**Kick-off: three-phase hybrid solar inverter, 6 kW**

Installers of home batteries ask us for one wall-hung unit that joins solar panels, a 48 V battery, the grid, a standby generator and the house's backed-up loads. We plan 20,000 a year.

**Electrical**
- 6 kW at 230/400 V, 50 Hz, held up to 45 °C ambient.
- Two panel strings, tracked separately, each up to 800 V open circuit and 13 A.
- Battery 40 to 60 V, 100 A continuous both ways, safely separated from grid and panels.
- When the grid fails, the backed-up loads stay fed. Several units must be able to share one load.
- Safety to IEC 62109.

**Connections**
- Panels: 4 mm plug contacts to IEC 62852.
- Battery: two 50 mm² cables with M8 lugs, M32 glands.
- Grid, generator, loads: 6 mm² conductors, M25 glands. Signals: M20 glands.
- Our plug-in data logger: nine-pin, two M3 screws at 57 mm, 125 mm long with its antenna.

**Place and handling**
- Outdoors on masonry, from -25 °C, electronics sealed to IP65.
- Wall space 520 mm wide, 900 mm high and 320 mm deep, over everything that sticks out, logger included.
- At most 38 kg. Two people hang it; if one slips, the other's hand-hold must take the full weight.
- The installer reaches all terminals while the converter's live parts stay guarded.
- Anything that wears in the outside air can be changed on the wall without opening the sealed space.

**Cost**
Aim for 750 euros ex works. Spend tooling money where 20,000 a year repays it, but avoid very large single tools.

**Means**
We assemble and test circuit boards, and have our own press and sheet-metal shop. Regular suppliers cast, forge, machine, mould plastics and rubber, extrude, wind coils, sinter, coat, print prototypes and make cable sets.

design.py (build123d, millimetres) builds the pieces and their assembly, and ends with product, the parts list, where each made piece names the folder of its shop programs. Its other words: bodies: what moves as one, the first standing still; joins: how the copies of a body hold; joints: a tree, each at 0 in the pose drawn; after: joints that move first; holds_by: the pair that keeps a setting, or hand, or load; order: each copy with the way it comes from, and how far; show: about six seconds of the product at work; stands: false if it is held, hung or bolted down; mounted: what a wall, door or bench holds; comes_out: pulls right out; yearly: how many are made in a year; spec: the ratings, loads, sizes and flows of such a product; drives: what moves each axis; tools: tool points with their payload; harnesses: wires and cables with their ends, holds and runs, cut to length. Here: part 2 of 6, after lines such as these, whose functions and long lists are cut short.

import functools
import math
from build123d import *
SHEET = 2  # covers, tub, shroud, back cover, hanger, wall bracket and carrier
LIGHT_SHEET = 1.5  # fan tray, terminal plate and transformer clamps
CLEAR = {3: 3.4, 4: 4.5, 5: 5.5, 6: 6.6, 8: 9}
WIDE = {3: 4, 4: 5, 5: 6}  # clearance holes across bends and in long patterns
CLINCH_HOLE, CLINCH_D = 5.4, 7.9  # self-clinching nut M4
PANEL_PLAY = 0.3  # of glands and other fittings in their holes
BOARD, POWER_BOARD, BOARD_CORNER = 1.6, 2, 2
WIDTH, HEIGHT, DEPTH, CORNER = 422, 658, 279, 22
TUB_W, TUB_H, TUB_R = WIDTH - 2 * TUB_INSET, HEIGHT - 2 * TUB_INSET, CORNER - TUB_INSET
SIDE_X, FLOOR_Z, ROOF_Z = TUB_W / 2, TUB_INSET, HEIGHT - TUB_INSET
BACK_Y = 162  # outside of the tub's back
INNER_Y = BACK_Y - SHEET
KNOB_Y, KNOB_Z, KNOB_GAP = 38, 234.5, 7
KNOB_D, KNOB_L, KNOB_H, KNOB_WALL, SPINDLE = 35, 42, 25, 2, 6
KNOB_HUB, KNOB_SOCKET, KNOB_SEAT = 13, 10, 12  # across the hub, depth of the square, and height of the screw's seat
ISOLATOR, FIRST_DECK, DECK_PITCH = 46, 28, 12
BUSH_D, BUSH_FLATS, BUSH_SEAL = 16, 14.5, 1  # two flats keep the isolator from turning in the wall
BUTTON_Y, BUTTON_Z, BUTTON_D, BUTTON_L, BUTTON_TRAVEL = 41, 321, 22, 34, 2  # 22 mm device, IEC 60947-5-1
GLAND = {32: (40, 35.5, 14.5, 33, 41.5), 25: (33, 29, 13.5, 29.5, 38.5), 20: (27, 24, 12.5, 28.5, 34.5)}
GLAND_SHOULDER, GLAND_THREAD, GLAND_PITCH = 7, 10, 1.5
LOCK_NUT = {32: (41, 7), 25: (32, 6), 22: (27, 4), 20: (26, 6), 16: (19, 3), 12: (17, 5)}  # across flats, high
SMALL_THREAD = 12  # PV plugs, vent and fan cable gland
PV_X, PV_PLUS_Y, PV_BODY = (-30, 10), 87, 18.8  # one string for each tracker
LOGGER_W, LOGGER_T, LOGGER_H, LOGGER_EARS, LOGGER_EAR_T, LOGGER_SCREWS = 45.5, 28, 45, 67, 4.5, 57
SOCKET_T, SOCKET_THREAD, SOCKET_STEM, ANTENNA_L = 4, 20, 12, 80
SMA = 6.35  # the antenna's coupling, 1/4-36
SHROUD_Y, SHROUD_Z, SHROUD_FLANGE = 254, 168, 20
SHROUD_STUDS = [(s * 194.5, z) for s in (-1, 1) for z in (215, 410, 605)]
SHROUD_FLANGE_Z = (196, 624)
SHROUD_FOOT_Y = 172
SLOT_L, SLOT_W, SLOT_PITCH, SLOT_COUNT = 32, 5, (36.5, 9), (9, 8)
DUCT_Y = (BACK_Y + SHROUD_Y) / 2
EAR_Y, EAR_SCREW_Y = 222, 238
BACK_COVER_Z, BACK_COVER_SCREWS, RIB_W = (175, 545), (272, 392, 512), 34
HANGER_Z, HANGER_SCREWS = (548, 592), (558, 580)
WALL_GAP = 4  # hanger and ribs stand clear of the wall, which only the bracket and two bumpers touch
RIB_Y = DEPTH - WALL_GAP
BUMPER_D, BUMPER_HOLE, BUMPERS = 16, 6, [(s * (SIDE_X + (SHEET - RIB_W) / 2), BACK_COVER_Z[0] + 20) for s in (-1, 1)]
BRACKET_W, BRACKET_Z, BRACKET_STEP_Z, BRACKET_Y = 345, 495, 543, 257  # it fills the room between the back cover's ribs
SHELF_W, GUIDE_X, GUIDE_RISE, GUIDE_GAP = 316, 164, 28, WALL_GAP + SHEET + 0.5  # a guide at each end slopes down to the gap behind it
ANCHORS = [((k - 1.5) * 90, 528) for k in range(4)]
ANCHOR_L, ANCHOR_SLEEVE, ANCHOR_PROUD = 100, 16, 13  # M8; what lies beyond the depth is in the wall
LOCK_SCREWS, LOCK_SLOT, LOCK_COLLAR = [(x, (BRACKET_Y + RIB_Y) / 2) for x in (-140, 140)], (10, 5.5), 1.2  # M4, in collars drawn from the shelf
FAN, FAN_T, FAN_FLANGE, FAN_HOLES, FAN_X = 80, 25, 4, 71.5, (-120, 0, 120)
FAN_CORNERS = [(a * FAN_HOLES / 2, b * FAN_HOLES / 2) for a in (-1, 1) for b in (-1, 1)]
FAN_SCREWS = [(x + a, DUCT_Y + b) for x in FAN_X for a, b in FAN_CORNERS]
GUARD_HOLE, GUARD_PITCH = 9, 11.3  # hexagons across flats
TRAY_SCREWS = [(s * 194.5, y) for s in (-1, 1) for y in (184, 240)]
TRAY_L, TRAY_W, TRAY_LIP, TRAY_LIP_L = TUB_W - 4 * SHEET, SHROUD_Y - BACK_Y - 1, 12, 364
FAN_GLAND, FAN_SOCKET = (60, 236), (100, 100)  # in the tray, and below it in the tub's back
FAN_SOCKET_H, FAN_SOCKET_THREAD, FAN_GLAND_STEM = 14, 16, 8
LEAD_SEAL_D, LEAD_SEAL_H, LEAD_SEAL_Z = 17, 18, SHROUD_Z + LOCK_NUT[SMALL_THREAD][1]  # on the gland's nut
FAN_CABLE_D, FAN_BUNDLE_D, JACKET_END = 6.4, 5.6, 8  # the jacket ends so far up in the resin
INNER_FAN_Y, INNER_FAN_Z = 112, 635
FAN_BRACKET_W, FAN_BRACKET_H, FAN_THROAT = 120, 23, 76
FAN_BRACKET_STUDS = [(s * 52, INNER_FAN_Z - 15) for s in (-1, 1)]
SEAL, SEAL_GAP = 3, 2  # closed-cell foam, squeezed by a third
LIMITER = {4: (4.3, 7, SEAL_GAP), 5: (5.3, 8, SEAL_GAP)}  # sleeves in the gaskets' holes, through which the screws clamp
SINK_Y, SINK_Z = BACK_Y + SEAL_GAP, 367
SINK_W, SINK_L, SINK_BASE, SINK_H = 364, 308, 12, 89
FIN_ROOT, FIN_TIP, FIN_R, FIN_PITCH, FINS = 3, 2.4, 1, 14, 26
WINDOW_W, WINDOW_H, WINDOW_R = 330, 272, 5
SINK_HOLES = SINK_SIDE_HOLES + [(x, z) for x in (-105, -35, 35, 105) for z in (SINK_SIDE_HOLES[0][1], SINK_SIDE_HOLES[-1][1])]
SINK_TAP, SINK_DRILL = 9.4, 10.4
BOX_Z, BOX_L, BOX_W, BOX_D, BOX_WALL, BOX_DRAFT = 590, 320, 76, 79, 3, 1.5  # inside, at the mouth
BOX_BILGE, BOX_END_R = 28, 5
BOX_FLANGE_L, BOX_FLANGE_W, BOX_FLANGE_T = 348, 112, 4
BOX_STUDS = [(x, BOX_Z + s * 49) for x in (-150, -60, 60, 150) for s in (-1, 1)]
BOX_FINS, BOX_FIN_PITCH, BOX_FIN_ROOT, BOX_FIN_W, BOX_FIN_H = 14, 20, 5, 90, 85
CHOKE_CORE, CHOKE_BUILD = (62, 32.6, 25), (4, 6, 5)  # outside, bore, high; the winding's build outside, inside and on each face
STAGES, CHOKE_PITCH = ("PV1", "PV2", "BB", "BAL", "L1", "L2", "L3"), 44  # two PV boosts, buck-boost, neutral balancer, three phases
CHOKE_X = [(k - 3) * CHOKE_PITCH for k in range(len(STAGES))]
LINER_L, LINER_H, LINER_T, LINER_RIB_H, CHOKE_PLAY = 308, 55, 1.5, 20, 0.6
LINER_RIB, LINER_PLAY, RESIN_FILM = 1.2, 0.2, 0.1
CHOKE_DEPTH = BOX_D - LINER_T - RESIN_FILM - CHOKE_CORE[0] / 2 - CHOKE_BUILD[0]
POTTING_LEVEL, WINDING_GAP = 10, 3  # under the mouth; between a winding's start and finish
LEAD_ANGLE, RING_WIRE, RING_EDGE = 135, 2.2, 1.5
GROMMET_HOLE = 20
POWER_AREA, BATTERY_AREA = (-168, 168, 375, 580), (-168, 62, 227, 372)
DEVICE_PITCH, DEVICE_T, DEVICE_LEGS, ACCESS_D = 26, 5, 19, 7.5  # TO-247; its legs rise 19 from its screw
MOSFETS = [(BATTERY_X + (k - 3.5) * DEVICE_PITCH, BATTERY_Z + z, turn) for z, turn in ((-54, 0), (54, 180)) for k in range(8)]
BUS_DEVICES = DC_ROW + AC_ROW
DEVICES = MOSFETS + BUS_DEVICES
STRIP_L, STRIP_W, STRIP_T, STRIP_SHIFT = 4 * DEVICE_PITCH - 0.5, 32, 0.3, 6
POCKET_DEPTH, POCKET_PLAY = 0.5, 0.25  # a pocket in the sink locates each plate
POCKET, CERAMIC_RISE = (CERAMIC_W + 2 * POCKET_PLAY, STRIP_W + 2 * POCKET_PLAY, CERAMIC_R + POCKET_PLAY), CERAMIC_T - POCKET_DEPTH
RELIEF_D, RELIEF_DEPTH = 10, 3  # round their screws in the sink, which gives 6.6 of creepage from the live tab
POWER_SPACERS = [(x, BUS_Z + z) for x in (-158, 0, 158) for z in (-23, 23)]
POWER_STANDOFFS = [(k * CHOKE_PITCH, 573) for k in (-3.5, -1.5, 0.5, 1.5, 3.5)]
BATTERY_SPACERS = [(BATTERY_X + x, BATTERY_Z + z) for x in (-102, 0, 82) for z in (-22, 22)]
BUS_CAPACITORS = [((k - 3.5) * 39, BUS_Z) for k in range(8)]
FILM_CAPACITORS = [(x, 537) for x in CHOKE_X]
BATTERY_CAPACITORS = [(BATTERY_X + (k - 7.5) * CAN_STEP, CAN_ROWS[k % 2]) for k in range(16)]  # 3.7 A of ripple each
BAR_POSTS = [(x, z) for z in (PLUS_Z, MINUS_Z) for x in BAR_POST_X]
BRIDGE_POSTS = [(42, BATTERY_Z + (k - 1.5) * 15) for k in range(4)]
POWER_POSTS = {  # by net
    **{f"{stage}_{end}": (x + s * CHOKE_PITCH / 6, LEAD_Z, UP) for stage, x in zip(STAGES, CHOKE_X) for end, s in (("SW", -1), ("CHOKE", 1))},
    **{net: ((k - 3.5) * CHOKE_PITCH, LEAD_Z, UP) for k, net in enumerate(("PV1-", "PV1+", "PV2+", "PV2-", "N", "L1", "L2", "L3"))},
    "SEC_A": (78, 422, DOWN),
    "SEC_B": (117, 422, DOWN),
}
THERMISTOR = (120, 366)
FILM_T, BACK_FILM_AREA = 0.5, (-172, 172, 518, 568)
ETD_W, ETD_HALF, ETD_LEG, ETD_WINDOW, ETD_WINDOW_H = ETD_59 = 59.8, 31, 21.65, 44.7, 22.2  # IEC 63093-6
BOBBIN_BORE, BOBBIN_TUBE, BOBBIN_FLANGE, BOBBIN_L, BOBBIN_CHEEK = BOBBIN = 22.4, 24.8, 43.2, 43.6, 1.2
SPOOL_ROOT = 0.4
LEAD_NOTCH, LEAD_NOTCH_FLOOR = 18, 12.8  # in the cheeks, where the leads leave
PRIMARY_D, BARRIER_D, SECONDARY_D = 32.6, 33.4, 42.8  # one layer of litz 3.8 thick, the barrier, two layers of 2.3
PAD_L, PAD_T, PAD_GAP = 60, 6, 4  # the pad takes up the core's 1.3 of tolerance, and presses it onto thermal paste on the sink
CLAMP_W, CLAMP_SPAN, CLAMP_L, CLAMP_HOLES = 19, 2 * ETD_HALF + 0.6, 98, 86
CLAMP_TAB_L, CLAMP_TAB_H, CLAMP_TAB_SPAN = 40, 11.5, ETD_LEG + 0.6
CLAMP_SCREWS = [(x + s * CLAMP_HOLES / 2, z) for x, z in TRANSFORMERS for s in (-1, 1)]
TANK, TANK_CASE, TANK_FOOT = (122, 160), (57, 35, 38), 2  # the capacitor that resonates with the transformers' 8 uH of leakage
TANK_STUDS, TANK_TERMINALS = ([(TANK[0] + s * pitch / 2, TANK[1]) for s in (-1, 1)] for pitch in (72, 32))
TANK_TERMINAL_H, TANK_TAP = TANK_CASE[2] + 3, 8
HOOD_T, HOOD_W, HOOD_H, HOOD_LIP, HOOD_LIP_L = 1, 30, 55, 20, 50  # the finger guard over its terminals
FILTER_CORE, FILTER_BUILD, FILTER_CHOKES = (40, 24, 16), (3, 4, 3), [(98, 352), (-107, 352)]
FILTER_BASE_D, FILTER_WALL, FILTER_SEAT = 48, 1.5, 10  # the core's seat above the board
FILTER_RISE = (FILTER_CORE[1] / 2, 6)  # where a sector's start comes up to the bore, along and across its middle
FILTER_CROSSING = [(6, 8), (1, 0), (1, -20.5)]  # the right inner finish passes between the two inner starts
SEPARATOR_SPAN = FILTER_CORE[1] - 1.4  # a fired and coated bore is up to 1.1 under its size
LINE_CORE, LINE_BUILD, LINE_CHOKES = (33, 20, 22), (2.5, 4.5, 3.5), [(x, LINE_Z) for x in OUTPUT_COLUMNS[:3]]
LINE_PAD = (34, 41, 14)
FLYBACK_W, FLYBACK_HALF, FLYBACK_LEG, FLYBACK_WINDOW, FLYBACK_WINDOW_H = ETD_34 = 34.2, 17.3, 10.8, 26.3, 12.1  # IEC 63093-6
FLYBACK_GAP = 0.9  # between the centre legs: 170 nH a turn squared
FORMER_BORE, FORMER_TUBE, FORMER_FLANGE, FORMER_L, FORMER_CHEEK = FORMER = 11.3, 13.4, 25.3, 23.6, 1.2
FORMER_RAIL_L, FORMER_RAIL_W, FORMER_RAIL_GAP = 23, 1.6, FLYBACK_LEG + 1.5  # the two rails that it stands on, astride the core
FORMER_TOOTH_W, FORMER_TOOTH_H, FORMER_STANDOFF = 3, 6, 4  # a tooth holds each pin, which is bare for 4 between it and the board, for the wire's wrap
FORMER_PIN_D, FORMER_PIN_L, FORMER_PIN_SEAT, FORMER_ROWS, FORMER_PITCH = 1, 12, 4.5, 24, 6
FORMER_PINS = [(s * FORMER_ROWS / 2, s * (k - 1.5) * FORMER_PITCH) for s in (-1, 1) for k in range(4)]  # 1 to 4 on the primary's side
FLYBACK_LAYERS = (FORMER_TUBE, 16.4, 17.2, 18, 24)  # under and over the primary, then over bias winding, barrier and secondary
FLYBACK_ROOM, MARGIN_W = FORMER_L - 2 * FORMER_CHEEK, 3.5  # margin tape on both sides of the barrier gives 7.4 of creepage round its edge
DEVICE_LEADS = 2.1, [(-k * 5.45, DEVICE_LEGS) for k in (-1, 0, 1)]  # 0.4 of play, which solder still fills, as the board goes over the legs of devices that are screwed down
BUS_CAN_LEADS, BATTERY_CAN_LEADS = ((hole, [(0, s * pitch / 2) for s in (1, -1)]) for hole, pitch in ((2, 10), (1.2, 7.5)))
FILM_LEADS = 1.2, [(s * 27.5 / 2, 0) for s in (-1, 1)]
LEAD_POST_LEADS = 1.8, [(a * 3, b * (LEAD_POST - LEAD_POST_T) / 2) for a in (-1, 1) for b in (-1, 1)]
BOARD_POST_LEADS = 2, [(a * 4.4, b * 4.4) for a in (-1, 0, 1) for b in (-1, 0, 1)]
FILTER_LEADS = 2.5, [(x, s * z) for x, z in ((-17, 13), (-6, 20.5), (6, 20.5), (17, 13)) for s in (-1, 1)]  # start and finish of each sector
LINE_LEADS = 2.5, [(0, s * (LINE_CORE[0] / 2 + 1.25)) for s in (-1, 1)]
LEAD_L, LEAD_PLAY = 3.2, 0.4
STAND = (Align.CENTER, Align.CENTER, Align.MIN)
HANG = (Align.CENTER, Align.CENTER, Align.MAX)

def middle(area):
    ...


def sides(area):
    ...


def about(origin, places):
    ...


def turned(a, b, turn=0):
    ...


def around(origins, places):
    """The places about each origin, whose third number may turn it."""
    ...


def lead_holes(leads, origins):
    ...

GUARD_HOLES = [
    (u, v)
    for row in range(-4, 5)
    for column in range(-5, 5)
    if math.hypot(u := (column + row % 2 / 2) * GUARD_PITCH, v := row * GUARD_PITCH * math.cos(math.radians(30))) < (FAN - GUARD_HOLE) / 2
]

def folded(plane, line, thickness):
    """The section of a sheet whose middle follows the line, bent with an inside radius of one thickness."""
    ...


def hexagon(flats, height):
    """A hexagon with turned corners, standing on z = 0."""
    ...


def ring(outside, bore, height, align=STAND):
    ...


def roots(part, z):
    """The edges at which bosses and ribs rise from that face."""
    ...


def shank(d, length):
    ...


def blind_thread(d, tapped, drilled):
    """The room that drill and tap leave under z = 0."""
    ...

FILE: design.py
def make_isolator():
    """Spring head and four contact decks behind a threaded bush; z = 0 is the inside of the wall."""
    with BuildPart() as isolator:
        with BuildSketch(Plane.XY.offset(-BUSH_SEAL)):
            RectangleRounded(ISOLATOR, ISOLATOR, 4)
        extrude(amount=-70)
        Cylinder(13, BUSH_SEAL, align=HANG)
        with BuildSketch():
            Circle(BUSH_D / 2)
            Rectangle(2 * BUSH_D, BUSH_FLATS, mode=Mode.INTERSECT)
        extrude(amount=SHEET + 4)
        Hole(6.05, 20)
        with Locations(*[(s * ISOLATOR / 2, 0, -FIRST_DECK - DECK_PITCH * deck) for deck in range(4) for s in (-1, 1)]):
            Box(24, 9, 7, mode=Mode.SUBTRACT)
        with Locations(*[(s * 15, -ISOLATOR / 2, -FIRST_DECK - DECK_PITCH * deck) for deck in range(4) for s in (-1, 1)]):
            Cylinder(3, 8, rotation=(90, 0, 0), mode=Mode.SUBTRACT)
    return isolator.part


def make_isolator_spindle():
    with BuildPart() as spindle:
        Cylinder(6, 20, align=HANG)
        Cylinder(6, SHEET + KNOB_GAP, align=STAND)
        Box(SPINDLE, SPINDLE, SHEET + KNOB_GAP + KNOB_SOCKET, align=STAND)
        with Locations((0, 0, SHEET + KNOB_GAP + KNOB_SOCKET)):
            Hole(1.5, 8)
    return spindle.part


def make_button_body():
    with BuildPart() as button:
        Cylinder(12.5, 2, align=STAND)
        chamfer(button.edges().sort_by(Axis.Z)[-1], 1)
        Cylinder(BUTTON_D / 2, 24, align=HANG)
        Box(15, 13, BUTTON_L, align=HANG)
        Hole(8.05, 10 + BUTTON_TRAVEL)
    return button.part


def make_button():
    with BuildPart() as button:
        with Locations((0, 0, 2)):
            Cylinder(8, 12, align=HANG)
        chamfer(button.edges().sort_by(Axis.Z)[-1], 0.4)
    return button.part


# Bottom fittings


def make_gland(thread):
    """Body, cap nut and the blind plug that it is delivered with."""
    flats, neck, neck_h, cap_h, dome_h = GLAND[thread]
    with BuildPart() as gland:
        with Locations((0, 0, neck_h)):
            Cylinder(flats / 2 - 0.2, dome_h - neck_h, align=STAND)
        fillet(gland.edges().sort_by(Axis.Z)[-1], 5)
        with Locations((0, 0, neck_h)):
            add(hexagon(flats, cap_h - neck_h))
        Cylinder(neck / 2, neck_h, align=STAND)
        add(hexagon(flats, GLAND_SHOULDER))
        add(shank(thread, GLAND_THREAD))
        if thread == 32:
            Cylinder(11, dome_h + 1.5, align=STAND)
            with Locations((0, 0, dome_h + 1.5)):
                Cylinder(14.5, 1.5, align=STAND)
        else:
            with Locations((0, 0, dome_h)):
                Hole(0.33 * thread, 2)
        Hole(0.36 * thread, cap_h)
    return gland.part


def make_fan_gland():
    with BuildPart() as gland:
        with Locations((0, 0, 5.5)):
            Cylinder(8.4, 16.5, align=STAND)
        chamfer(gland.edges().sort_by(Axis.Z)[-1], 2.4)
        Cylinder(SMALL_THREAD / 2, 5.5, align=STAND)
        add(hexagon(15, 3.5))
        add(shank(SMALL_THREAD, FAN_GLAND_STEM))
        Hole(3.5)
    return gland.part


def make_fan_lead_seal():
    """Resin, cast over the gland's stem, the end of the cable's jacket and the splices to the fans' leads. It runs between the wires and blocks the jacket's mouth."""
    with BuildPart() as seal:
        with BuildSketch():
            Circle(LEAD_SEAL_D / 2)
        extrude(amount=LEAD_SEAL_H, taper=-3)
        for d, height in ((SMALL_THREAD, SHROUD_Z - LIGHT_SHEET + FAN_GLAND_STEM - LEAD_SEAL_Z), (FAN_CABLE_D, JACKET_END), (FAN_BUNDLE_D, LEAD_SEAL_H)):
            Cylinder(d / 2, height, align=STAND, mode=Mode.SUBTRACT)
    return seal.part


def make_fan_socket():
    """Panel socket M12 x 1 with twelve poles, IEC 61076-2-101."""
    with BuildPart() as socket:
        Cylinder(7.5, FAN_SOCKET_H, align=STAND)
        chamfer(socket.edges().sort_by(Axis.Z)[-1], 0.5)
        add(hexagon(LOCK_NUT[FAN_SOCKET_THREAD][0], 4))
        add(shank(FAN_SOCKET_THREAD, GLAND_THREAD))
        with Locations((0, 0, FAN_SOCKET_H)):
            add(ring(12, 8.2, 10, HANG), mode=Mode.SUBTRACT)
    return socket.part


def make_lock_nut(thread):
    with BuildPart() as nut:
        add(hexagon(*LOCK_NUT[thread]))
        Hole(thread / 2)
    return nut.part


def make_vent():
    with BuildPart() as vent:
        Cylinder(8, 9, align=STAND)
        fillet(vent.edges().sort_by(Axis.Z)[-1], 1.5)
        add(hexagon(17, 4))
        add(shank(SMALL_THREAD, GLAND_THREAD))
        Hole(3.5, 3)
        with Locations((0, 0, 5.5)), PolarLocations(7.5, 6):
            Box(4, 3, 1.5, mode=Mode.SUBTRACT)
    return vent.part


PV_MALE_H, PV_FEMALE_H, PV_STEM = 38, 15, 14


def make_pv_plus_plug():
    """Panel connector with a 4 mm pin, IEC 62852."""
    with BuildPart() as plug:
        Cylinder(PV_BODY / 2, 14, align=STAND)
        Box(PV_BODY, 9, 26, align=STAND)
        Cylinder(6, PV_MALE_H, align=STAND)
        with Locations((0, 0, PV_MALE_H)):
            Box(PV_BODY, 9, 6.5, align=HANG)
            with GridLocations(14.6, 0, 2, 1):
                Box(2.4, 5, 6.5, align=HANG, mode=Mode.SUBTRACT)
            CounterBoreHole(4.05, 4.85, 5, 23)
        Cylinder(2, PV_MALE_H - 14, align=STAND)
        add(shank(SMALL_THREAD, PV_STEM))
    return plug.part


def make_pv_minus_plug():
    """Panel connector with a 4 mm socket and two latch arms, IEC 62852."""
    with BuildPart() as plug:
        Cylinder(PV_BODY / 2, PV_FEMALE_H, align=STAND)
        with Locations((0, 0, PV_FEMALE_H)):
            Cylinder(4.6, 4.5, align=STAND)
            Cylinder(4, 22.5, align=STAND)
            with GridLocations(14.6, 0, 2, 1):
                Box(1.6, 4, 11, align=STAND)
        with Locations((0, 0, PV_FEMALE_H + 22.5)):
            Hole(2.1, 18)
        add(shank(SMALL_THREAD, PV_STEM))
    return plug.part


def make_logger_socket():
    with BuildPart() as socket:
        with BuildSketch():
            RectangleRounded(LOGGER_EARS, LOGGER_T + 2, 6)
        extrude(amount=SOCKET_T)
        add(shank(SOCKET_THREAD, SOCKET_STEM))
        with BuildSketch(Plane.XY.offset(SOCKET_T)):
            Trapezoid(17, 8.4, 80)  # nine-pin D-sub shell
        extrude(amount=6)
        with GridLocations(LOGGER_SCREWS, 0, 2, 1):
            Hole(1.5)
    return socket.part


def make_logger():
    with BuildPart() as logger:
        with BuildSketch():
            RectangleRounded(LOGGER_W, LOGGER_T, 4)
        extrude(amount=LOGGER_H)
        fillet(logger.edges().group_by(Axis.Z)[-1], 2)
        with BuildSketch():
            RectangleRounded(LOGGER_EARS, LOGGER_T + 2, 6)
            with GridLocations(LOGGER_SCREWS, 0, 2, 1):
                Circle(CLEAR[3] / 2, mode=Mode.SUBTRACT)
        extrude(amount=LOGGER_EAR_T)
        with BuildSketch():
            Trapezoid(17.4, 8.8, 80)
        extrude(amount=6.5, mode=Mode.SUBTRACT)
        with Locations((8.5, LOGGER_T / 2, 15.5)):
            Cylinder(1.5, 1.2, rotation=(90, 0, 0))  # lamp
        with Locations((0, LOGGER_T / 2, 37)):
            Box(22, 0.6, 11, mode=Mode.SUBTRACT)  # label recess
        with Locations((0, 0, LOGGER_H)):
            Cylinder(SMA / 2, 6, align=STAND)
    return logger.part


def make_antenna():
    with BuildPart() as antenna:
        with BuildSketch(Plane.XZ):
            Polygon((0, 0), (4.5, 0), (5.75, 2), (5.75, 12.5), (4.75, 16), (4.75, ANTENNA_L), (0, ANTENNA_L), align=None)
        revolve(axis=Axis.Z)
        fillet(antenna.edges().sort_by(Axis.Z)[-1], 1)
        Hole(SMA / 2, 7)
    return antenna.part


def make_grommet():
    with BuildPart() as grommet:
        Cylinder(GROMMET_HOLE / 2 + 3, 2, align=HANG)
        with Locations((0, 0, SHEET)):
            Cone(GROMMET_HOLE / 2 + 1.5, GROMMET_HOLE / 2 - 1, 3, align=STAND)
        Cylinder(GROMMET_HOLE / 2, SHEET, align=STAND)
        Hole(7)
    return grommet.part


# Air duct and hanging


def make_shroud():
    skin = SIDE_X - SHEET / 2
    with BuildPart() as shroud:
        with BuildSketch(Plane.XZ.offset(-SHROUD_Y)):
            with Locations((0, HEIGHT / 2)):
                RectangleRounded(TUB_W, TUB_H, TUB_R)
                RectangleRounded(TUB_W - 2 * SHEET, TUB_H - 2 * SHEET, TUB_R - SHEET, mode=Mode.SUBTRACT)
            Rectangle(WIDTH, 2 * (SHROUD_Z + 3 * SHEET), mode=Mode.SUBTRACT)
        extrude(amount=SHROUD_Y - BACK_Y)
        low, high = SHROUD_FLANGE_Z
        with Locations((0, BACK_Y, (low + high) / 2)):
            Box(WIDTH, 6 * SHEET, high - low + 3 * SHEET, mode=Mode.SUBTRACT)  # bend reliefs
        for s in (-1, 1):
            inner = s * (SIDE_X - SHROUD_FLANGE)
            flange = [(s * skin, BACK_Y + 3 * SHEET), (s * skin, BACK_Y + SHEET / 2), (inner, BACK_Y + SHEET / 2)]
            extrude(folded(Plane.XY.offset(low), flange, SHEET), amount=high - low, dir=(0, 0, 1))
            foot = [(s * skin, SHROUD_Z + 3 * SHEET), (s * skin, SHROUD_Z + SHEET / 2), (inner, SHROUD_Z + SHEET / 2)]
            extrude(folded(Plane.XZ.offset(-SHROUD_Y), foot, SHEET), amount=SHROUD_Y - SHROUD_FOOT_Y, dir=(0, -1, 0))
        with BuildSketch(Plane.XY.offset(ROOF_Z)):
            with Locations((0, DUCT_Y)), GridLocations(*SLOT_PITCH, *SLOT_COUNT):
                SlotOverall(SLOT_L, SLOT_W)
        extrude(amount=-SHEET, mode=Mode.SUBTRACT)
        with BuildSketch(Plane.XZ.offset(-BACK_Y)):
            with Locations(*SHROUD_STUDS):
                Circle(WIDE[5] / 2)
        extrude(amount=-SHEET, mode=Mode.SUBTRACT)
        with BuildSketch(Plane.XY.offset(SHROUD_Z)):
            with Locations(*TRAY_SCREWS):
                Circle(CLINCH_HOLE / 2)
        extrude(amount=SHEET, mode=Mode.SUBTRACT)
        with BuildSketch(Plane.YZ):
            with Locations(*[(EAR_SCREW_Y, z) for z in BACK_COVER_SCREWS + HANGER_SCREWS]):
                Circle(CLINCH_HOLE / 2)
        extrude(amount=SIDE_X, both=True, mode=Mode.SUBTRACT)
    return shroud.part


EAR_R = 6
BACK_COVER_HALF = [
    (SIDE_X + SHEET / 2, EAR_Y),
    (SIDE_X + SHEET / 2, RIB_Y - SHEET / 2),
    (SIDE_X + SHEET / 2 - RIB_W, RIB_Y - SHEET / 2),
    (SIDE_X + SHEET / 2 - RIB_W, SHROUD_Y + SHEET / 2),
]
BACK_COVER_LINE = [(-x, y) for x, y in BACK_COVER_HALF] + BACK_COVER_HALF[::-1]


def make_back_cover():
    """Its web closes the fins into a duct; its two ribs carry the bumpers that bear on the wall."""
    with BuildPart() as cover:
        extrude(folded(Plane.XY.offset(BACK_COVER_Z[0]), BACK_COVER_LINE, SHEET), amount=BACK_COVER_Z[1] - BACK_COVER_Z[0], dir=(0, 0, 1))
        fillet(cover.edges().filter_by(Axis.X).group_by(Axis.Y)[0], EAR_R)
        with BuildSketch(Plane.YZ):
            with Locations(*[(EAR_SCREW_Y, z) for z in BACK_COVER_SCREWS]):
                Circle(WIDE[4] / 2)
        extrude(amount=WIDTH, both=True, mode=Mode.SUBTRACT)
        with BuildSketch(Plane.XZ.offset(-RIB_Y)), Locations(*BUMPERS):
            Circle(BUMPER_HOLE / 2)
        extrude(amount=SHEET, mode=Mode.SUBTRACT)
    return cover.part


def make_wall_bumper():
    with BuildPart() as bumper:
        Cylinder(BUMPER_D / 2, WALL_GAP, align=STAND)
        fillet(bumper.edges().sort_by(Axis.Z)[-1], 2.5)
        Cylinder(BUMPER_HOLE / 2, SHEET, align=HANG)
        with Locations((0, 0, -SHEET)):
            Cone(BUMPER_HOLE / 2 - 1, BUMPER_HOLE / 2 + 0.8, 4, align=HANG)
    return bumper.part


HANGER_LINE = [(-x, y) for x, y in BACK_COVER_HALF[:2]] + BACK_COVER_HALF[1::-1]
HANGER_LIP_L = 2 * GUIDE_X - 3 * SHEET


def make_hanger():
    """Its top lip rests on the wall bracket between the guides, and its web hooks behind them."""
    low, high = HANGER_Z
    with BuildPart() as hanger:
        extrude(folded(Plane.XY.offset(low), HANGER_LINE, SHEET), amount=high - low, dir=(0, 0, 1))
        fillet(hanger.edges().filter_by(Axis.X).group_by(Axis.Y)[0], EAR_R)
        with Locations((0, RIB_Y, high)):
            Box(HANGER_LIP_L + 3 * SHEET, 3 * SHEET, 6 * SHEET, mode=Mode.SUBTRACT)  # bend reliefs
        lip = [(RIB_Y - SHEET / 2, high - 3 * SHEET), (RIB_Y - SHEET / 2, high - SHEET / 2), (BRACKET_Y, high - SHEET / 2)]
        extrude(folded(Plane.YZ, lip, SHEET), amount=HANGER_LIP_L / 2, both=True)
        with BuildSketch(Plane.XY.offset(high)), Locations(*LOCK_SCREWS):
            SlotOverall(*LOCK_SLOT)
        extrude(amount=-SHEET, mode=Mode.SUBTRACT)
        with BuildSketch(Plane.YZ):
            with Locations(*[(EAR_SCREW_Y, z) for z in HANGER_SCREWS]):
                Circle(WIDE[4] / 2)
        extrude(amount=WIDTH, both=True, mode=Mode.SUBTRACT)
    return hanger.part


SHELF_Z = HANGER_Z[1] - 1.5 * SHEET
BRACKET_LINE = [
    (DEPTH - SHEET / 2, BRACKET_Z),
    (DEPTH - SHEET / 2, BRACKET_STEP_Z),
    (BRACKET_Y + SHEET / 2, BRACKET_STEP_Z),
    (BRACKET_Y + SHEET / 2, SHELF_Z),
    (RIB_Y - 2 * SHEET, SHELF_Z),
]
ANCHOR_SLOT = (20, CLEAR[8])
STEP_FRONT, STEP_REAR = BRACKET_Y + 2 * SHEET, RIB_Y - 2 * SHEET  # where its own bend ends, and where those of the ribs begin
GUIDE_ROOT = (BRACKET_STEP_Z + 3 * SHEET, SHELF_Z - 3 * SHEET)
GUIDE_OUTLINE = [
    (STEP_FRONT, GUIDE_ROOT[0]),
    (DEPTH - GUIDE_GAP, GUIDE_ROOT[0]),
    (DEPTH - GUIDE_GAP, SHELF_Z),
    (STEP_FRONT + SHEET, SHELF_Z + GUIDE_RISE),
    (STEP_FRONT, SHELF_Z + GUIDE_RISE),
]


def make_wall_bracket():
    """Its tapered step centres the inverter as it comes to the wall, and the guides lead the hanger's web into the gap behind the shelf."""
    with BuildPart() as bracket:
        extrude(folded(Plane.YZ, BRACKET_LINE[:3], SHEET), amount=BRACKET_W / 2, both=True)
        with BuildSketch():
            Polygon((0, STEP_FRONT), (SHELF_W / 2, STEP_FRONT), (BRACKET_W / 2, STEP_REAR), (BRACKET_W / 2, DEPTH), (0, DEPTH), align=None)
            mirror(about=Plane.YZ)
        extrude(amount=SHELF_Z, mode=Mode.INTERSECT)
        extrude(folded(Plane.YZ, BRACKET_LINE, SHEET), amount=SHELF_W / 2, both=True)
        for s in (-1, 1):
            corner = [(0, BRACKET_Y + SHEET / 2), (s * GUIDE_X, BRACKET_Y + SHEET / 2), (s * GUIDE_X, STEP_REAR)]
            extrude(folded(Plane.XY.offset(GUIDE_ROOT[0]), corner, SHEET), amount=GUIDE_ROOT[1] - GUIDE_ROOT[0], dir=(0, 0, 1))
            with BuildSketch(Plane.YZ.offset(s * GUIDE_X)):
                Polygon(*GUIDE_OUTLINE, align=None)
            extrude(amount=SHEET / 2, both=True)
        with BuildSketch(Plane.XZ.offset(-DEPTH)):
            with Locations(*ANCHORS):
                SlotOverall(*ANCHOR_SLOT)
        extrude(amount=SHEET, mode=Mode.SUBTRACT)
        with Locations(*[(x, y, SHELF_Z - SHEET / 2) for x, y in LOCK_SCREWS]):
            Cylinder((4 + SHEET) / 2, LOCK_COLLAR, align=HANG)
            Hole(2, SHEET)
    return bracket.part


def make_wall_anchor():
    """A threaded rod in resin, drawn with the sleeve that hollow brick needs; z = 0 is the bracket's face."""
    with BuildPart() as anchor:
        with Locations((0, 0, ANCHOR_PROUD - ANCHOR_L)):
            add(make_stud(8, ANCHOR_L))
        with Locations((0, 0, -SHEET)):
            Cylinder(ANCHOR_SLEEVE / 2, ANCHOR_L - ANCHOR_PROUD - SHEET, align=HANG)
    return anchor.part


def make_fan_tray():
    t, edge = LIGHT_SHEET, TRAY_W / 2
    with BuildSketch() as blank:
        RectangleRounded(TRAY_L, 2 * (edge - 3 * t), 3)
        with Locations(*about((0, DUCT_Y), FAN_SCREWS)):
            Circle(CLEAR[4] / 2, mode=Mode.SUBTRACT)
        with Locations(*about((0, DUCT_Y), TRAY_SCREWS)):
            Circle(WIDE[4] / 2, mode=Mode.SUBTRACT)
        with Locations(*about((0, DUCT_Y), [FAN_GLAND])):
            Circle((SMALL_THREAD + PANEL_PLAY) / 2, mode=Mode.SUBTRACT)
    with BuildSketch() as mesh:
        RegularPolygon(GUARD_HOLE / 2, 6, major_radius=False, rotation=30)
    with BuildPart() as tray:
        guards = [Pos(x + u, v) * mesh.wire() for x in FAN_X for u, v in GUARD_HOLES]
        extrude(Face(blank.face().outer_wire(), [*blank.face().inner_wires(), *guards]), amount=t, dir=(0, 0, -1))
        for s in (-1, 1):
            lip = [(s * (edge - 3 * t), -t / 2), (s * (edge - t / 2), -t / 2), (s * (edge - t / 2), TRAY_LIP - t)]
            extrude(folded(Plane.YZ, lip, t), amount=TRAY_LIP_L / 2, both=True)
    return tray.part


FAN_BRACKET_LINE = [
    (INNER_Y - LIGHT_SHEET / 2, INNER_FAN_Z - FAN_BRACKET_H),
    (INNER_Y - LIGHT_SHEET / 2, INNER_FAN_Z + LIGHT_SHEET / 2),
    (INNER_FAN_Y - FAN / 2 - 3, INNER_FAN_Z + LIGHT_SHEET / 2),
]
INNER_FAN_SCREWS = around([(0, INNER_FAN_Y)], FAN_CORNERS)


def make_fan_bracket():
    with BuildPart() as bracket:
        extrude(folded(Plane.YZ, FAN_BRACKET_LINE, LIGHT_SHEET), amount=FAN_BRACKET_W / 2, both=True)
        fillet(bracket.edges().filter_by(Axis.Z).group_by(Axis.Y)[0] + bracket.edges().filter_by(Axis.Y).group_by(Axis.Z)[0], EAR_R)
        with BuildSketch(Plane.XY.offset(INNER_FAN_Z)):
            with Locations((0, INNER_FAN_Y)):
                Circle(FAN_THROAT / 2)
            with Locations(*INNER_FAN_SCREWS):
                Circle(CLEAR[4] / 2)
        extrude(amount=LIGHT_SHEET, mode=Mode.SUBTRACT)
        with BuildSketch(Plane.XZ.offset(-INNER_Y)):
            with Locations(*FAN_BRACKET_STUDS):
                Circle(WIDE[4] / 2)
        extrude(amount=LIGHT_SHEET, mode=Mode.SUBTRACT)
    return bracket.part


def make_fan_frame():
    """Blows toward +z, where four struts carry the motor."""
    with BuildPart() as frame:
        with BuildSketch():
            RectangleRounded(FAN, FAN, 4)
        extrude(amount=FAN_T)
        with BuildSketch(Plane.XY.offset(FAN_FLANGE)):
            Rectangle(FAN, FAN)
            Circle(FAN / 2 + 1.5, mode=Mode.SUBTRACT)
        extrude(amount=FAN_T - 2 * FAN_FLANGE, mode=Mode.SUBTRACT)
        Hole(FAN / 2 - 1.5)
        with Locations(*FAN_CORNERS):
            Hole(CLEAR[4] / 2)
        with Locations((0, 0, FAN_T)):
            Cylinder(17, 2.5, align=HANG)
            Cylinder(13, 17, align=HANG)
            with PolarLocations(0, 2, 45, 180):
                Box(FAN, 4, 2.5, align=HANG)
        Hole(1.53, FAN_T - 3)
    return frame.part


def make_fan_rotor():
    with BuildPart() as blade:
        for radius, chord, pitch in ((14, 16, 52), (36, 22, 32)):
            with BuildSketch(Plane.YZ.offset(radius)):
                with Locations((0, 12)):
                    Rectangle(chord, 1.2, rotation=pitch)
        loft()
    with BuildPart() as rotor:
        with Locations((0, 0, 2.5)):
            Cylinder(17, 19, align=STAND)
        with PolarLocations(0, 7):
            add(blade.part)
        with Locations((0, 0, 6)):
            Cylinder(13.5, FAN_T, align=STAND, mode=Mode.SUBTRACT)
            Cylinder(1.5, FAN_T - 9, align=STAND)
    return rotor.part


# Heat sink and choke box

SINK_TAPS = {4: about((0, SINK_Z), SINK_HOLES + POWER_SPACERS + BATTERY_SPACERS + CLAMP_SCREWS), 3: about((0, SINK_Z), DEVICES + [THERMISTOR])}
SINK_RELIEFS, SINK_POCKETS = about((0, SINK_Z), BUS_DEVICES), about((0, SINK_Z), around(BUS_DEVICES, [(0, STRIP_SHIFT)]))
FIN_OUTLINE = [(-FIN_ROOT / 2, -SINK_BASE), (-FIN_TIP / 2, -SINK_H), (FIN_TIP / 2, -SINK_H), (FIN_ROOT / 2, -SINK_BASE)]


def make_heat_sink():
    with BuildPart() as sink:
        with BuildSketch(Plane.XZ) as section:
            Rectangle(SINK_W, SINK_BASE, align=(Align.CENTER, Align.MAX))
            with GridLocations(FIN_PITCH, 0, FINS, 1):
                Polygon(*FIN_OUTLINE, align=None)
            fillet(section.vertices().sort_by(Axis.X)[2:-2], FIN_R)
        extrude(amount=SINK_L / 2, both=True)
        for d, places in SINK_TAPS.items():
            hole = blind_thread(d, SINK_TAP, SINK_DRILL)
            with Locations(*places):
                add(hole, mode=Mode.SUBTRACT)
        with Locations(*SINK_RELIEFS):
            Hole(RELIEF_D / 2, RELIEF_DEPTH)
        with BuildSketch(), Locations(*SINK_POCKETS):
            RectangleRounded(*POCKET)
        extrude(amount=-POCKET_DEPTH, mode=Mode.SUBTRACT)
    return sink.part


def flat_gasket(outside, inside, holes, d):
    with BuildPart() as gasket:
        with BuildSketch():
            RectangleRounded(*outside, WINDOW_R)
            RectangleRounded(*inside, WINDOW_R, mode=Mode.SUBTRACT)
            with Locations(*holes):
                Circle(d / 2, mode=Mode.SUBTRACT)
        extrude(amount=SEAL)
    return gasket.part


SINK_GASKET = ((SINK_W, SINK_L), (WINDOW_W, WINDOW_H), about((0, SINK_Z), SINK_HOLES), LIMITER[4][1])
BOX_GASKET = ((BOX_FLANGE_L, BOX_FLANGE_W), (BOX_L, BOX_W), about((0, BOX_Z), BOX_STUDS), LIMITER[5][1])


def make_sink_gasket():
    return flat_gasket(*SINK_GASKET)


def make_box_gasket():
    return flat_gasket(*BOX_GASKET)


@functools.cache
def trough(wall, length=BOX_L):
    """The choke box's room, grown by a wall; its mouth lies on z = 0."""
    with BuildPart() as room:
        with BuildSketch():
            Rectangle(length + 2 * wall, BOX_W + 2 * wall)
        extrude(amount=-BOX_D - wall)
        draft(room.faces().filter_by(Axis.Z, reverse=True), Plane.XY, -BOX_DRAFT)
        fillet(room.edges().filter_by(Axis.X).group_by(Axis.Z)[0], BOX_BILGE + wall)
        ends = room.faces().sort_by(Axis.X)
        fillet([edge for end in (ends[0], ends[-1]) for edge in end.edges() if edge.center().Z < -1], BOX_END_R + wall)
    return room.part


def choke_box_casting():
    with BuildPart() as box:
        add(trough(BOX_WALL))
        with BuildSketch(Plane.YX):
            RectangleRounded(BOX_FLANGE_W, BOX_FLANGE_L, WINDOW_R)
        extrude(amount=BOX_FLANGE_T, taper=BOX_DRAFT)
        fillet(roots(box.part, -BOX_FLANGE_T), 1.5)
        with BuildSketch(Plane.YX.offset(BOX_FLANGE_T)):
            with GridLocations(0, BOX_FIN_PITCH, 1, BOX_FINS):
                RectangleRounded(BOX_FIN_W, BOX_FIN_ROOT, 2)
        extrude(amount=BOX_FIN_H, taper=1)
        fillet(box.edges(Select.NEW), 1)
        add(trough(0), mode=Mode.SUBTRACT)
    return box.part


def make_choke_box():
    with BuildPart() as box:
        add(choke_box_casting())
        with Locations(*about((0, BOX_Z), BOX_STUDS)):
            Hole(WIDE[5] / 2)
    return box.part


def liner_form(inset):
    """The liner's outside, drawn in by so much; it rests on the box's floor."""
    with BuildPart() as form, Locations((0, 0, -LINER_PLAY)):
        add(trough(-LINER_PLAY - inset, LINER_L))
    return form.part


def make_choke_liner(grown=0):
    """A tray that keeps the chokes off the casting; its ribs hold each under its grommet while the resin is poured."""
    with BuildPart() as liner:
        with BuildSketch(Plane.XY.offset(-BOX_D)):
            with GridLocations(CHOKE_PITCH, 0, len(CHOKE_X) - 1, 1), GridLocations(CHOKE_PITCH - CHOKE_CORE[2] - 2 * (CHOKE_BUILD[2] + CHOKE_PLAY) - LINER_RIB, 0, 2, 1):
                Rectangle(LINER_RIB + 0.4, BOX_W)
        extrude(amount=LINER_RIB_H, taper=0.6)
        add(liner_form(LINER_T / 2), mode=Mode.INTERSECT)
        with BuildPart():
            add(liner_form(-grown))
            add(liner_form(LINER_T), mode=Mode.SUBTRACT)
        split(bisect_by=Plane.XY.offset(LINER_H - BOX_D), keep=Keep.BOTTOM)
    return liner.part


def ring_core(sizes):
    """Its edges are round, to spare the wire's enamel."""
    with BuildPart() as core:
        add(ring(*sizes, align=Align.CENTER))
        fillet(core.edges().filter_by(GeomType.CIRCLE), RING_EDGE)
    return core.part


def ring_turns(core, build, leads=(), drop=0):
    """The room of the turns round a ring core, about z. leads: where ends go down into a board, which lies drop under the core."""
    (outside, bore, height), (over, under, face) = core, build
    with BuildPart() as turns:
        with BuildSketch(Plane.XZ):
            with Locations((bore / 2 - under, 0)):
                RectangleRounded((outside - bore) / 2 + over + under, height + 2 * face, 1.5 * over, align=(Align.MIN, Align.CENTER))
        revolve(axis=Axis.Z)
        if leads:
            with Locations(*leads):
                Cylinder(RING_WIRE / 2, height / 2 + drop + LEAD_L, align=HANG)
        add(ring_core(core), mode=Mode.SUBTRACT)
    return turns.part


def ring_winding(core, build, *leads):
    """One winding all round; the core shows between its start and its finish."""
    outside, _, height = core
    with BuildPart() as winding:
        add(ring_turns(core, build, *leads))
        with Locations((0, 0, height / 4)), PolarLocations(outside / 2, 1, LEAD_ANGLE):
            Box(2 * build[0] + 2, WINDING_GAP, height, align=STAND, mode=Mode.SUBTRACT)
    return winding.part


def make_choke_core():
    return ring_core(CHOKE_CORE)


def make_choke_winding():
    """70 turns of 2.36 wire: 0.95 mH, which falls to about 0.6 at 15 A."""
    return ring_winding(CHOKE_CORE, CHOKE_BUILD)


def make_potting():
    winding, core, liner = make_choke_winding(), make_choke_core(), make_choke_liner(2 * LINER_PLAY)  # without the film of resin behind it
    with BuildPart() as potting:
        add(trough(0))
        split(bisect_by=Plane.XY.offset(-POTTING_LEVEL), keep=Keep.BOTTOM)
        add(liner, mode=Mode.SUBTRACT)
        with Locations(*[(x, 0, -CHOKE_DEPTH) for x in CHOKE_X]):
            add(winding, rotation=(0, 90, 180 - LEAD_ANGLE), mode=Mode.SUBTRACT)
            add(core, rotation=(0, 90, 180 - LEAD_ANGLE), mode=Mode.SUBTRACT)
    return potting.part


def make_filter_core():
    return ring_core(FILTER_CORE)

def filter_tail(*way):
    """An end of a sector: from its lead, along the base's floor, and up into the turns."""
    board = -FILTER_CORE[2] / 2 - FILTER_SEAT
    floor = board + FILTER_WALL + RING_WIRE / 2 + 0.5
    with BuildPart() as tail:
        with BuildLine() as line:
            FilletPolyline((*way[0], board - LEAD_L), *[(*p, floor) for p in way], (*way[-1], -FILTER_CORE[2] / 2 - 0.5), radius=RING_WIRE)
        with BuildSketch(Plane.XY.offset(board - LEAD_L)), Locations(way[0]):
            Circle(RING_WIRE / 2)
        sweep(path=line.wire())
    return tail.part


def filter_sector(angle, start, finish, crossing=()):
    """A quarter of a common-mode choke: 7 turns of 2.2 wire. Every start rises in the bore and every finish comes down outside,
    so that all four lines thread the ring the same way. crossing: the finish's way under the ring, if its lead is on the far side."""
    with BuildPart() as sector:
        add(ring_turns(FILTER_CORE, FILTER_BUILD, [] if crossing else [finish], FILTER_SEAT))
        with BuildSketch(), PolarLocations(0, 1, angle - 45), Locations((WINDING_GAP / 2, WINDING_GAP / 2)):
            Rectangle(FILTER_BASE_D, FILTER_BASE_D, align=Align.MIN)
        extrude(amount=FILTER_BASE_D, both=True, mode=Mode.INTERSECT)
        add(filter_tail(start, turned(*FILTER_RISE, angle)))
        if crossing:
            add(filter_tail(finish, *crossing))
    return sector.part


def make_filter_winding():
    """For the left outer line."""
    return filter_sector(180, *FILTER_LEADS[1][:2])


def make_crossed_filter_winding():
    """For the left inner line: its start comes from the far side."""
    return filter_sector(90, *FILTER_LEADS[1][2:4])


def make_right_crossed_winding():
    """For the right inner line: its finish goes to the far side."""
    return filter_sector(270, *FILTER_LEADS[1][4:6], FILTER_CROSSING)


def make_mirrored_filter_winding():
    """For the right outer line."""
    with BuildPart() as winding:
        mirror(make_filter_winding(), about=Plane.YZ)
    return winding.part


def make_filter_separator():
    """A cross in the core's bore, which keeps the four windings apart; its shoulders are bonded on the core's face."""
    shoulder = FILTER_BUILD[2]
    with BuildPart() as separator:
        for span, height in ((SEPARATOR_SPAN, FILTER_CORE[2] + 2 * shoulder), (sum(FILTER_CORE[:2]) / 2, shoulder)):
            with BuildSketch() as cross:
                with PolarLocations(0, 2, 0, 180):
                    Rectangle(span, FILTER_WALL + 0.5)
                fillet(cross.vertices().sort_by_distance((0, 0))[:4], 0.8)
            extrude(amount=height, taper=0.5)
    return separator.part


def make_filter_base():
    """Its floor holds the eight leads to their pattern; four ribs carry the core between the windings."""
    outside, bore, _ = FILTER_CORE
    with BuildPart() as base:
        with BuildSketch():
            Circle(FILTER_BASE_D / 2)
        extrude(amount=FILTER_WALL, taper=1)
        with BuildSketch(Plane.XY.offset(FILTER_WALL)), PolarLocations((outside + bore) / 4 + 1, 4, 45):
            RectangleRounded((outside - bore) / 2, FILTER_WALL, 0.6)
        extrude(amount=FILTER_SEAT - FILTER_WALL, taper=1)
        fillet(roots(base.part, FILTER_WALL), 0.5)
        with Locations(*FILTER_LEADS[1]):
            Hole(FILTER_LEADS[0] / 2 + 0.15)
    return base.part


def make_line_core():
    return ring_core(LINE_CORE)


def make_line_winding():
    """28 turns of 2.2 wire, 100 uH, on the grid side of each phase's filter, which so resonates at 7.5 kHz."""
    return ring_winding(LINE_CORE, LINE_BUILD, LINE_LEADS[1], LINE_BUILD[2] + FILM_T)


def make_line_pad():
    """Keeps the winding off the board's copper."""
    with BuildPart() as pad:
        with BuildSketch():
            RectangleRounded(*LINE_PAD)
            with Locations(*LINE_LEADS[1]):
                Circle(LINE_LEADS[0] / 2, mode=Mode.SUBTRACT)
        extrude(amount=FILM_T)
    return pad.part


# Transformers: 4 and 16 turns each at 50 kHz, primaries in parallel, secondaries in series with the resonant capacitor


def etd_core(width, half, leg, window, window_h):
    """One half; its ground faces lie on z = 0."""
    with BuildPart() as core:
        Box(width, leg, half, align=HANG)
        with BuildSketch():
            Circle(window / 2)
            Circle(leg / 2 - 0.05, mode=Mode.SUBTRACT)
        extrude(amount=-window_h, mode=Mode.SUBTRACT)
    return core.part


def spool(bore, tube, flange, length, cheek):
    with BuildPart() as reel:
        with BuildSketch(Plane.XZ) as half:
            end = length / 2
            Polygon((bore / 2, 0), (tube / 2, 0), (tube / 2, end - cheek), (flange / 2, end - cheek + 0.2), (flange / 2, end), (bore / 2 + end / 110, end), align=None)
            fillet(half.vertices().group_by(Axis.Y)[1], SPOOL_ROOT)
            mirror(about=Plane.XZ)
        revolve(axis=Axis.Z)
    return reel.part


def first_layer(outside, tube, length):
    """The margin that lies in a spool's roots."""
    with BuildPart() as layer:
        add(ring(outside, tube, length, Align.CENTER))
        fillet(layer.edges().filter_by(GeomType.CIRCLE).group_by(SortBy.RADIUS)[0], SPOOL_ROOT + 0.1)
    return layer.part


def make_transformer_core():
    return etd_core(*ETD_59)


WINDING_L = BOBBIN_L - 2 * BOBBIN_CHEEK
PRIMARY_L, SECONDARY_L = WINDING_L - 2 * MARGIN_W, WINDING_L - 2


def make_bobbin():
    with BuildPart() as bobbin:
        add(spool(*BOBBIN))
        with BuildSketch(), PolarLocations(LEAD_NOTCH_FLOOR, 2, 90):
            RectangleRounded(BOBBIN_FLANGE, LEAD_NOTCH, 3, align=(Align.MIN, Align.CENTER))
        extrude(amount=BOBBIN_L, both=True, mode=Mode.SUBTRACT)
    return bobbin.part


def make_primary_winding():
    return ring(PRIMARY_D, BOBBIN_TUBE, PRIMARY_L, Align.CENTER)


def make_primary_margin():
    """Keeps the primary back from the barrier's edge and from the notches, where the secondary's leads pass."""
    return first_layer(PRIMARY_D, BOBBIN_TUBE, MARGIN_W)


def make_winding_barrier():
    return ring(BARRIER_D, PRIMARY_D, WINDING_L, Align.CENTER)


def make_secondary_winding():
    return ring(SECONDARY_D, BARRIER_D, SECONDARY_L, Align.CENTER)


def make_transformer_pad():
    with BuildPart() as pad:
        Box(PAD_L, CLAMP_W, PAD_T, align=STAND)
    return pad.part


CLAMP_HALF = [
    (CLAMP_L / 2, LIGHT_SHEET / 2),
    ((CLAMP_SPAN + LIGHT_SHEET) / 2, LIGHT_SHEET / 2),
    ((CLAMP_SPAN + LIGHT_SHEET) / 2, ETD_W + PAD_GAP + LIGHT_SHEET / 2),
]
CLAMP_LINE = [(-x, z) for x, z in CLAMP_HALF] + CLAMP_HALF[::-1]
CLAMP_TAB_LINE = [(s * (CLAMP_TAB_SPAN + LIGHT_SHEET) / 2, CLAMP_HALF[2][1] - drop) for s, drop in ((-1, CLAMP_TAB_H), (-1, 0), (1, 0), (1, CLAMP_TAB_H))]


def make_transformer_clamp():
    with BuildPart() as clamp:
        extrude(folded(Plane.XZ, CLAMP_LINE, LIGHT_SHEET), amount=CLAMP_W / 2, both=True)
        extrude(folded(Plane.YZ, CLAMP_TAB_LINE, LIGHT_SHEET), amount=CLAMP_TAB_L / 2, both=True)
        with GridLocations(CLAMP_HOLES, 0, 2, 1):
            Hole(WIDE[4] / 2)
    return clamp.part


def make_resonant_capacitor():
    with BuildPart() as capacitor:
        add(make_case(*TANK_CASE))
        with BuildSketch():
            SlotCenterToCenter(math.dist(*TANK_STUDS), 12)
            with Locations(*about(TANK, TANK_STUDS)):
                Circle(CLEAR[4] / 2, mode=Mode.SUBTRACT)
        extrude(amount=TANK_FOOT)
        with Locations((0, 0, TANK_TERMINAL_H)), Locations(*about(TANK, TANK_TERMINALS)):
            Cylinder(5, TANK_TAP, align=HANG)
            Hole(2, TANK_TAP)
    return capacitor.part


HOOD_X, HOOD_LIP_Y = TANK_CASE[0] / 2 + HOOD_T, -TANK_CASE[1] / 2 - HOOD_T
HOOD_HALF = [(HOOD_X + 13, HOOD_T / 2), (HOOD_X, HOOD_T / 2), (HOOD_X, HOOD_H - TANK_FOOT)]
HOOD_LINE = [(-x, z) for x, z in HOOD_HALF] + HOOD_HALF[::-1]


def make_capacitor_hood():
    """Goes on the capacitor's feet once its leads are screwed down, and is open toward the converters."""
    roof = HOOD_HALF[2][1]
    with BuildPart() as hood:
        extrude(folded(Plane.XZ, HOOD_LINE, HOOD_T), amount=HOOD_W / 2, both=True)
        extrude(folded(Plane.YZ, [(0, roof), (HOOD_LIP_Y, roof), (HOOD_LIP_Y, roof - HOOD_LIP)], HOOD_T), amount=HOOD_LIP_L / 2, both=True)
        with Locations(*about(TANK, TANK_STUDS)):
            Hole(WIDE[4] / 2)
    return hood.part


# Flyback transformers: 90 W at 100 kHz, standing on their pins


def make_flyback_core():
    with BuildPart() as core:
        add(etd_core(*ETD_34))
        Cylinder(FLYBACK_LEG / 2 + 1, FLYBACK_GAP / 2, align=HANG, mode=Mode.SUBTRACT)
    return core.part


def flyback_former():
    """Its lower cheek reaches out on both sides of the core to a rail, whose teeth are moulded round the pins."""
    reach, under = (FORMER_ROWS + FORMER_TOOTH_W) / 2, Plane.YX.offset(FORMER_L / 2)
    with BuildPart() as former:
        with BuildSketch(Plane.YZ), Locations((0, -FORMER_L / 2)):
            half, edge, ridge = FORMER_RAIL_L / 2, FORMER_CHEEK - 0.2, FORMER_CHEEK - 0.05  # draft for the slides
            Polygon((-half, 0), (half, 0), (half, edge), (0, ridge), (-half, edge), align=None)
        extrude(amount=reach, both=True)
        Box(FORMER_RAIL_GAP, FORMER_RAIL_L, FORMER_L, mode=Mode.SUBTRACT)
        add(spool(*FORMER))
        with BuildSketch(under), GridLocations(0, FORMER_RAIL_GAP + FORMER_RAIL_W, 1, 2):
            Rectangle(FORMER_RAIL_L, FORMER_RAIL_W)
        extrude(amount=FORMER_TOOTH_H + FORMER_STANDOFF, taper=1)
        root = (FORMER_RAIL_GAP + FORMER_RAIL_W) / 2
        with BuildSketch(under), GridLocations(FORMER_PITCH, reach + root, 4, 2):
            Rectangle(FORMER_TOOTH_W, reach - root)
        extrude(amount=FORMER_TOOTH_H, taper=1)
    return former.part


def lead_slots():
    """Through the lower cheek, between the two pins of each pair; the windings' ends go down here."""
    with BuildPart() as slots, PolarLocations(FORMER_RAIL_GAP / 2 + FORMER_RAIL_W, 2), GridLocations(0, 2 * FORMER_PITCH, 1, 2):
        Box(FORMER_ROWS / 2, FORMER_PITCH - FORMER_TOOTH_W, FORMER_L / 2, align=(Align.MIN, Align.CENTER, Align.MAX))
    return slots.part


def make_flyback_bobbin():
    with BuildPart() as bobbin:
        add(flyback_former())
        add([lead_slots(), former_pins()], mode=Mode.SUBTRACT)
    return bobbin.part


def make_flyback_pin():
    with BuildPart() as pin:
        Cylinder(FORMER_PIN_D / 2, FORMER_PIN_L, align=HANG)
        chamfer(pin.edges().sort_by(Axis.Z)[0], 0.2)
        with Locations((0, 0, -1)):
            add(ring(2 * FORMER_PIN_D, 0.7, 1, HANG), mode=Mode.SUBTRACT)  # keys it into its tooth
    return pin.part


def former_pins():
    with BuildPart() as pins, Locations(*[(x, y, FORMER_PIN_SEAT - FORMER_L / 2 - FORMER_TOOTH_H) for x, y in FORMER_PINS]):
        add(make_flyback_pin())
    return pins.part


def flyback_layer(k, length=FLYBACK_ROOM - 2 * MARGIN_W):
    return ring(FLYBACK_LAYERS[k + 1], FLYBACK_LAYERS[k], length, Align.CENTER)


def make_inner_margin():
    return first_layer(FLYBACK_LAYERS[2], FORMER_TUBE, MARGIN_W)


def make_outer_margin():
    return flyback_layer(3, MARGIN_W)


def make_battery_flyback_primary():
    """10 turns, 17 uH."""
    return flyback_layer(0)


def make_bus_flyback_primary():
    """44 turns, 330 uH; the supply from the grid has the same."""
    return flyback_layer(0)


def make_flyback_bias_winding():
    return flyback_layer(1)


def make_flyback_barrier():
    return flyback_layer(2, FLYBACK_ROOM)


def make_flyback_secondary():
    return flyback_layer(3)


# Boards and their large parts


def panel(area, thickness, *hole_sets, windows=()):
    """A board or film about the middle of its area; each set of holes is a diameter and its places."""
    with BuildPart() as plate:
        with BuildSketch():
            RectangleRounded(*sides(area), BOARD_CORNER)
            for window in windows:
                with Locations(*about(middle(area), [middle(window)])):
                    RectangleRounded(*sides(window), BOARD_CORNER, mode=Mode.SUBTRACT)
            for d, places in hole_sets:
                with Locations(*about(middle(area), places)):
                    Circle(d / 2, mode=Mode.SUBTRACT)
        extrude(amount=thickness)
    return plate.part


def make_power_board():
    return panel(
        POWER_AREA, POWER_BOARD, (CLEAR[4], POWER_SPACERS + POWER_STANDOFFS), (ACCESS_D, BUS_DEVICES), lead_holes(DEVICE_LEADS, BUS_DEVICES),
        lead_holes(BUS_CAN_LEADS, BUS_CAPACITORS), lead_holes(FILM_LEADS, FILM_CAPACITORS), lead_holes(LEAD_POST_LEADS, POWER_POSTS.values()),
    )


def make_battery_board():
    return panel(
        BATTERY_AREA, POWER_BOARD, (CLEAR[4], BATTERY_SPACERS), (ACCESS_D, MOSFETS), lead_holes(DEVICE_LEADS, MOSFETS),
        lead_holes(BATTERY_CAN_LEADS, BATTERY_CAPACITORS), lead_holes(BOARD_POST_LEADS, BAR_POSTS + BRIDGE_POSTS),
    )
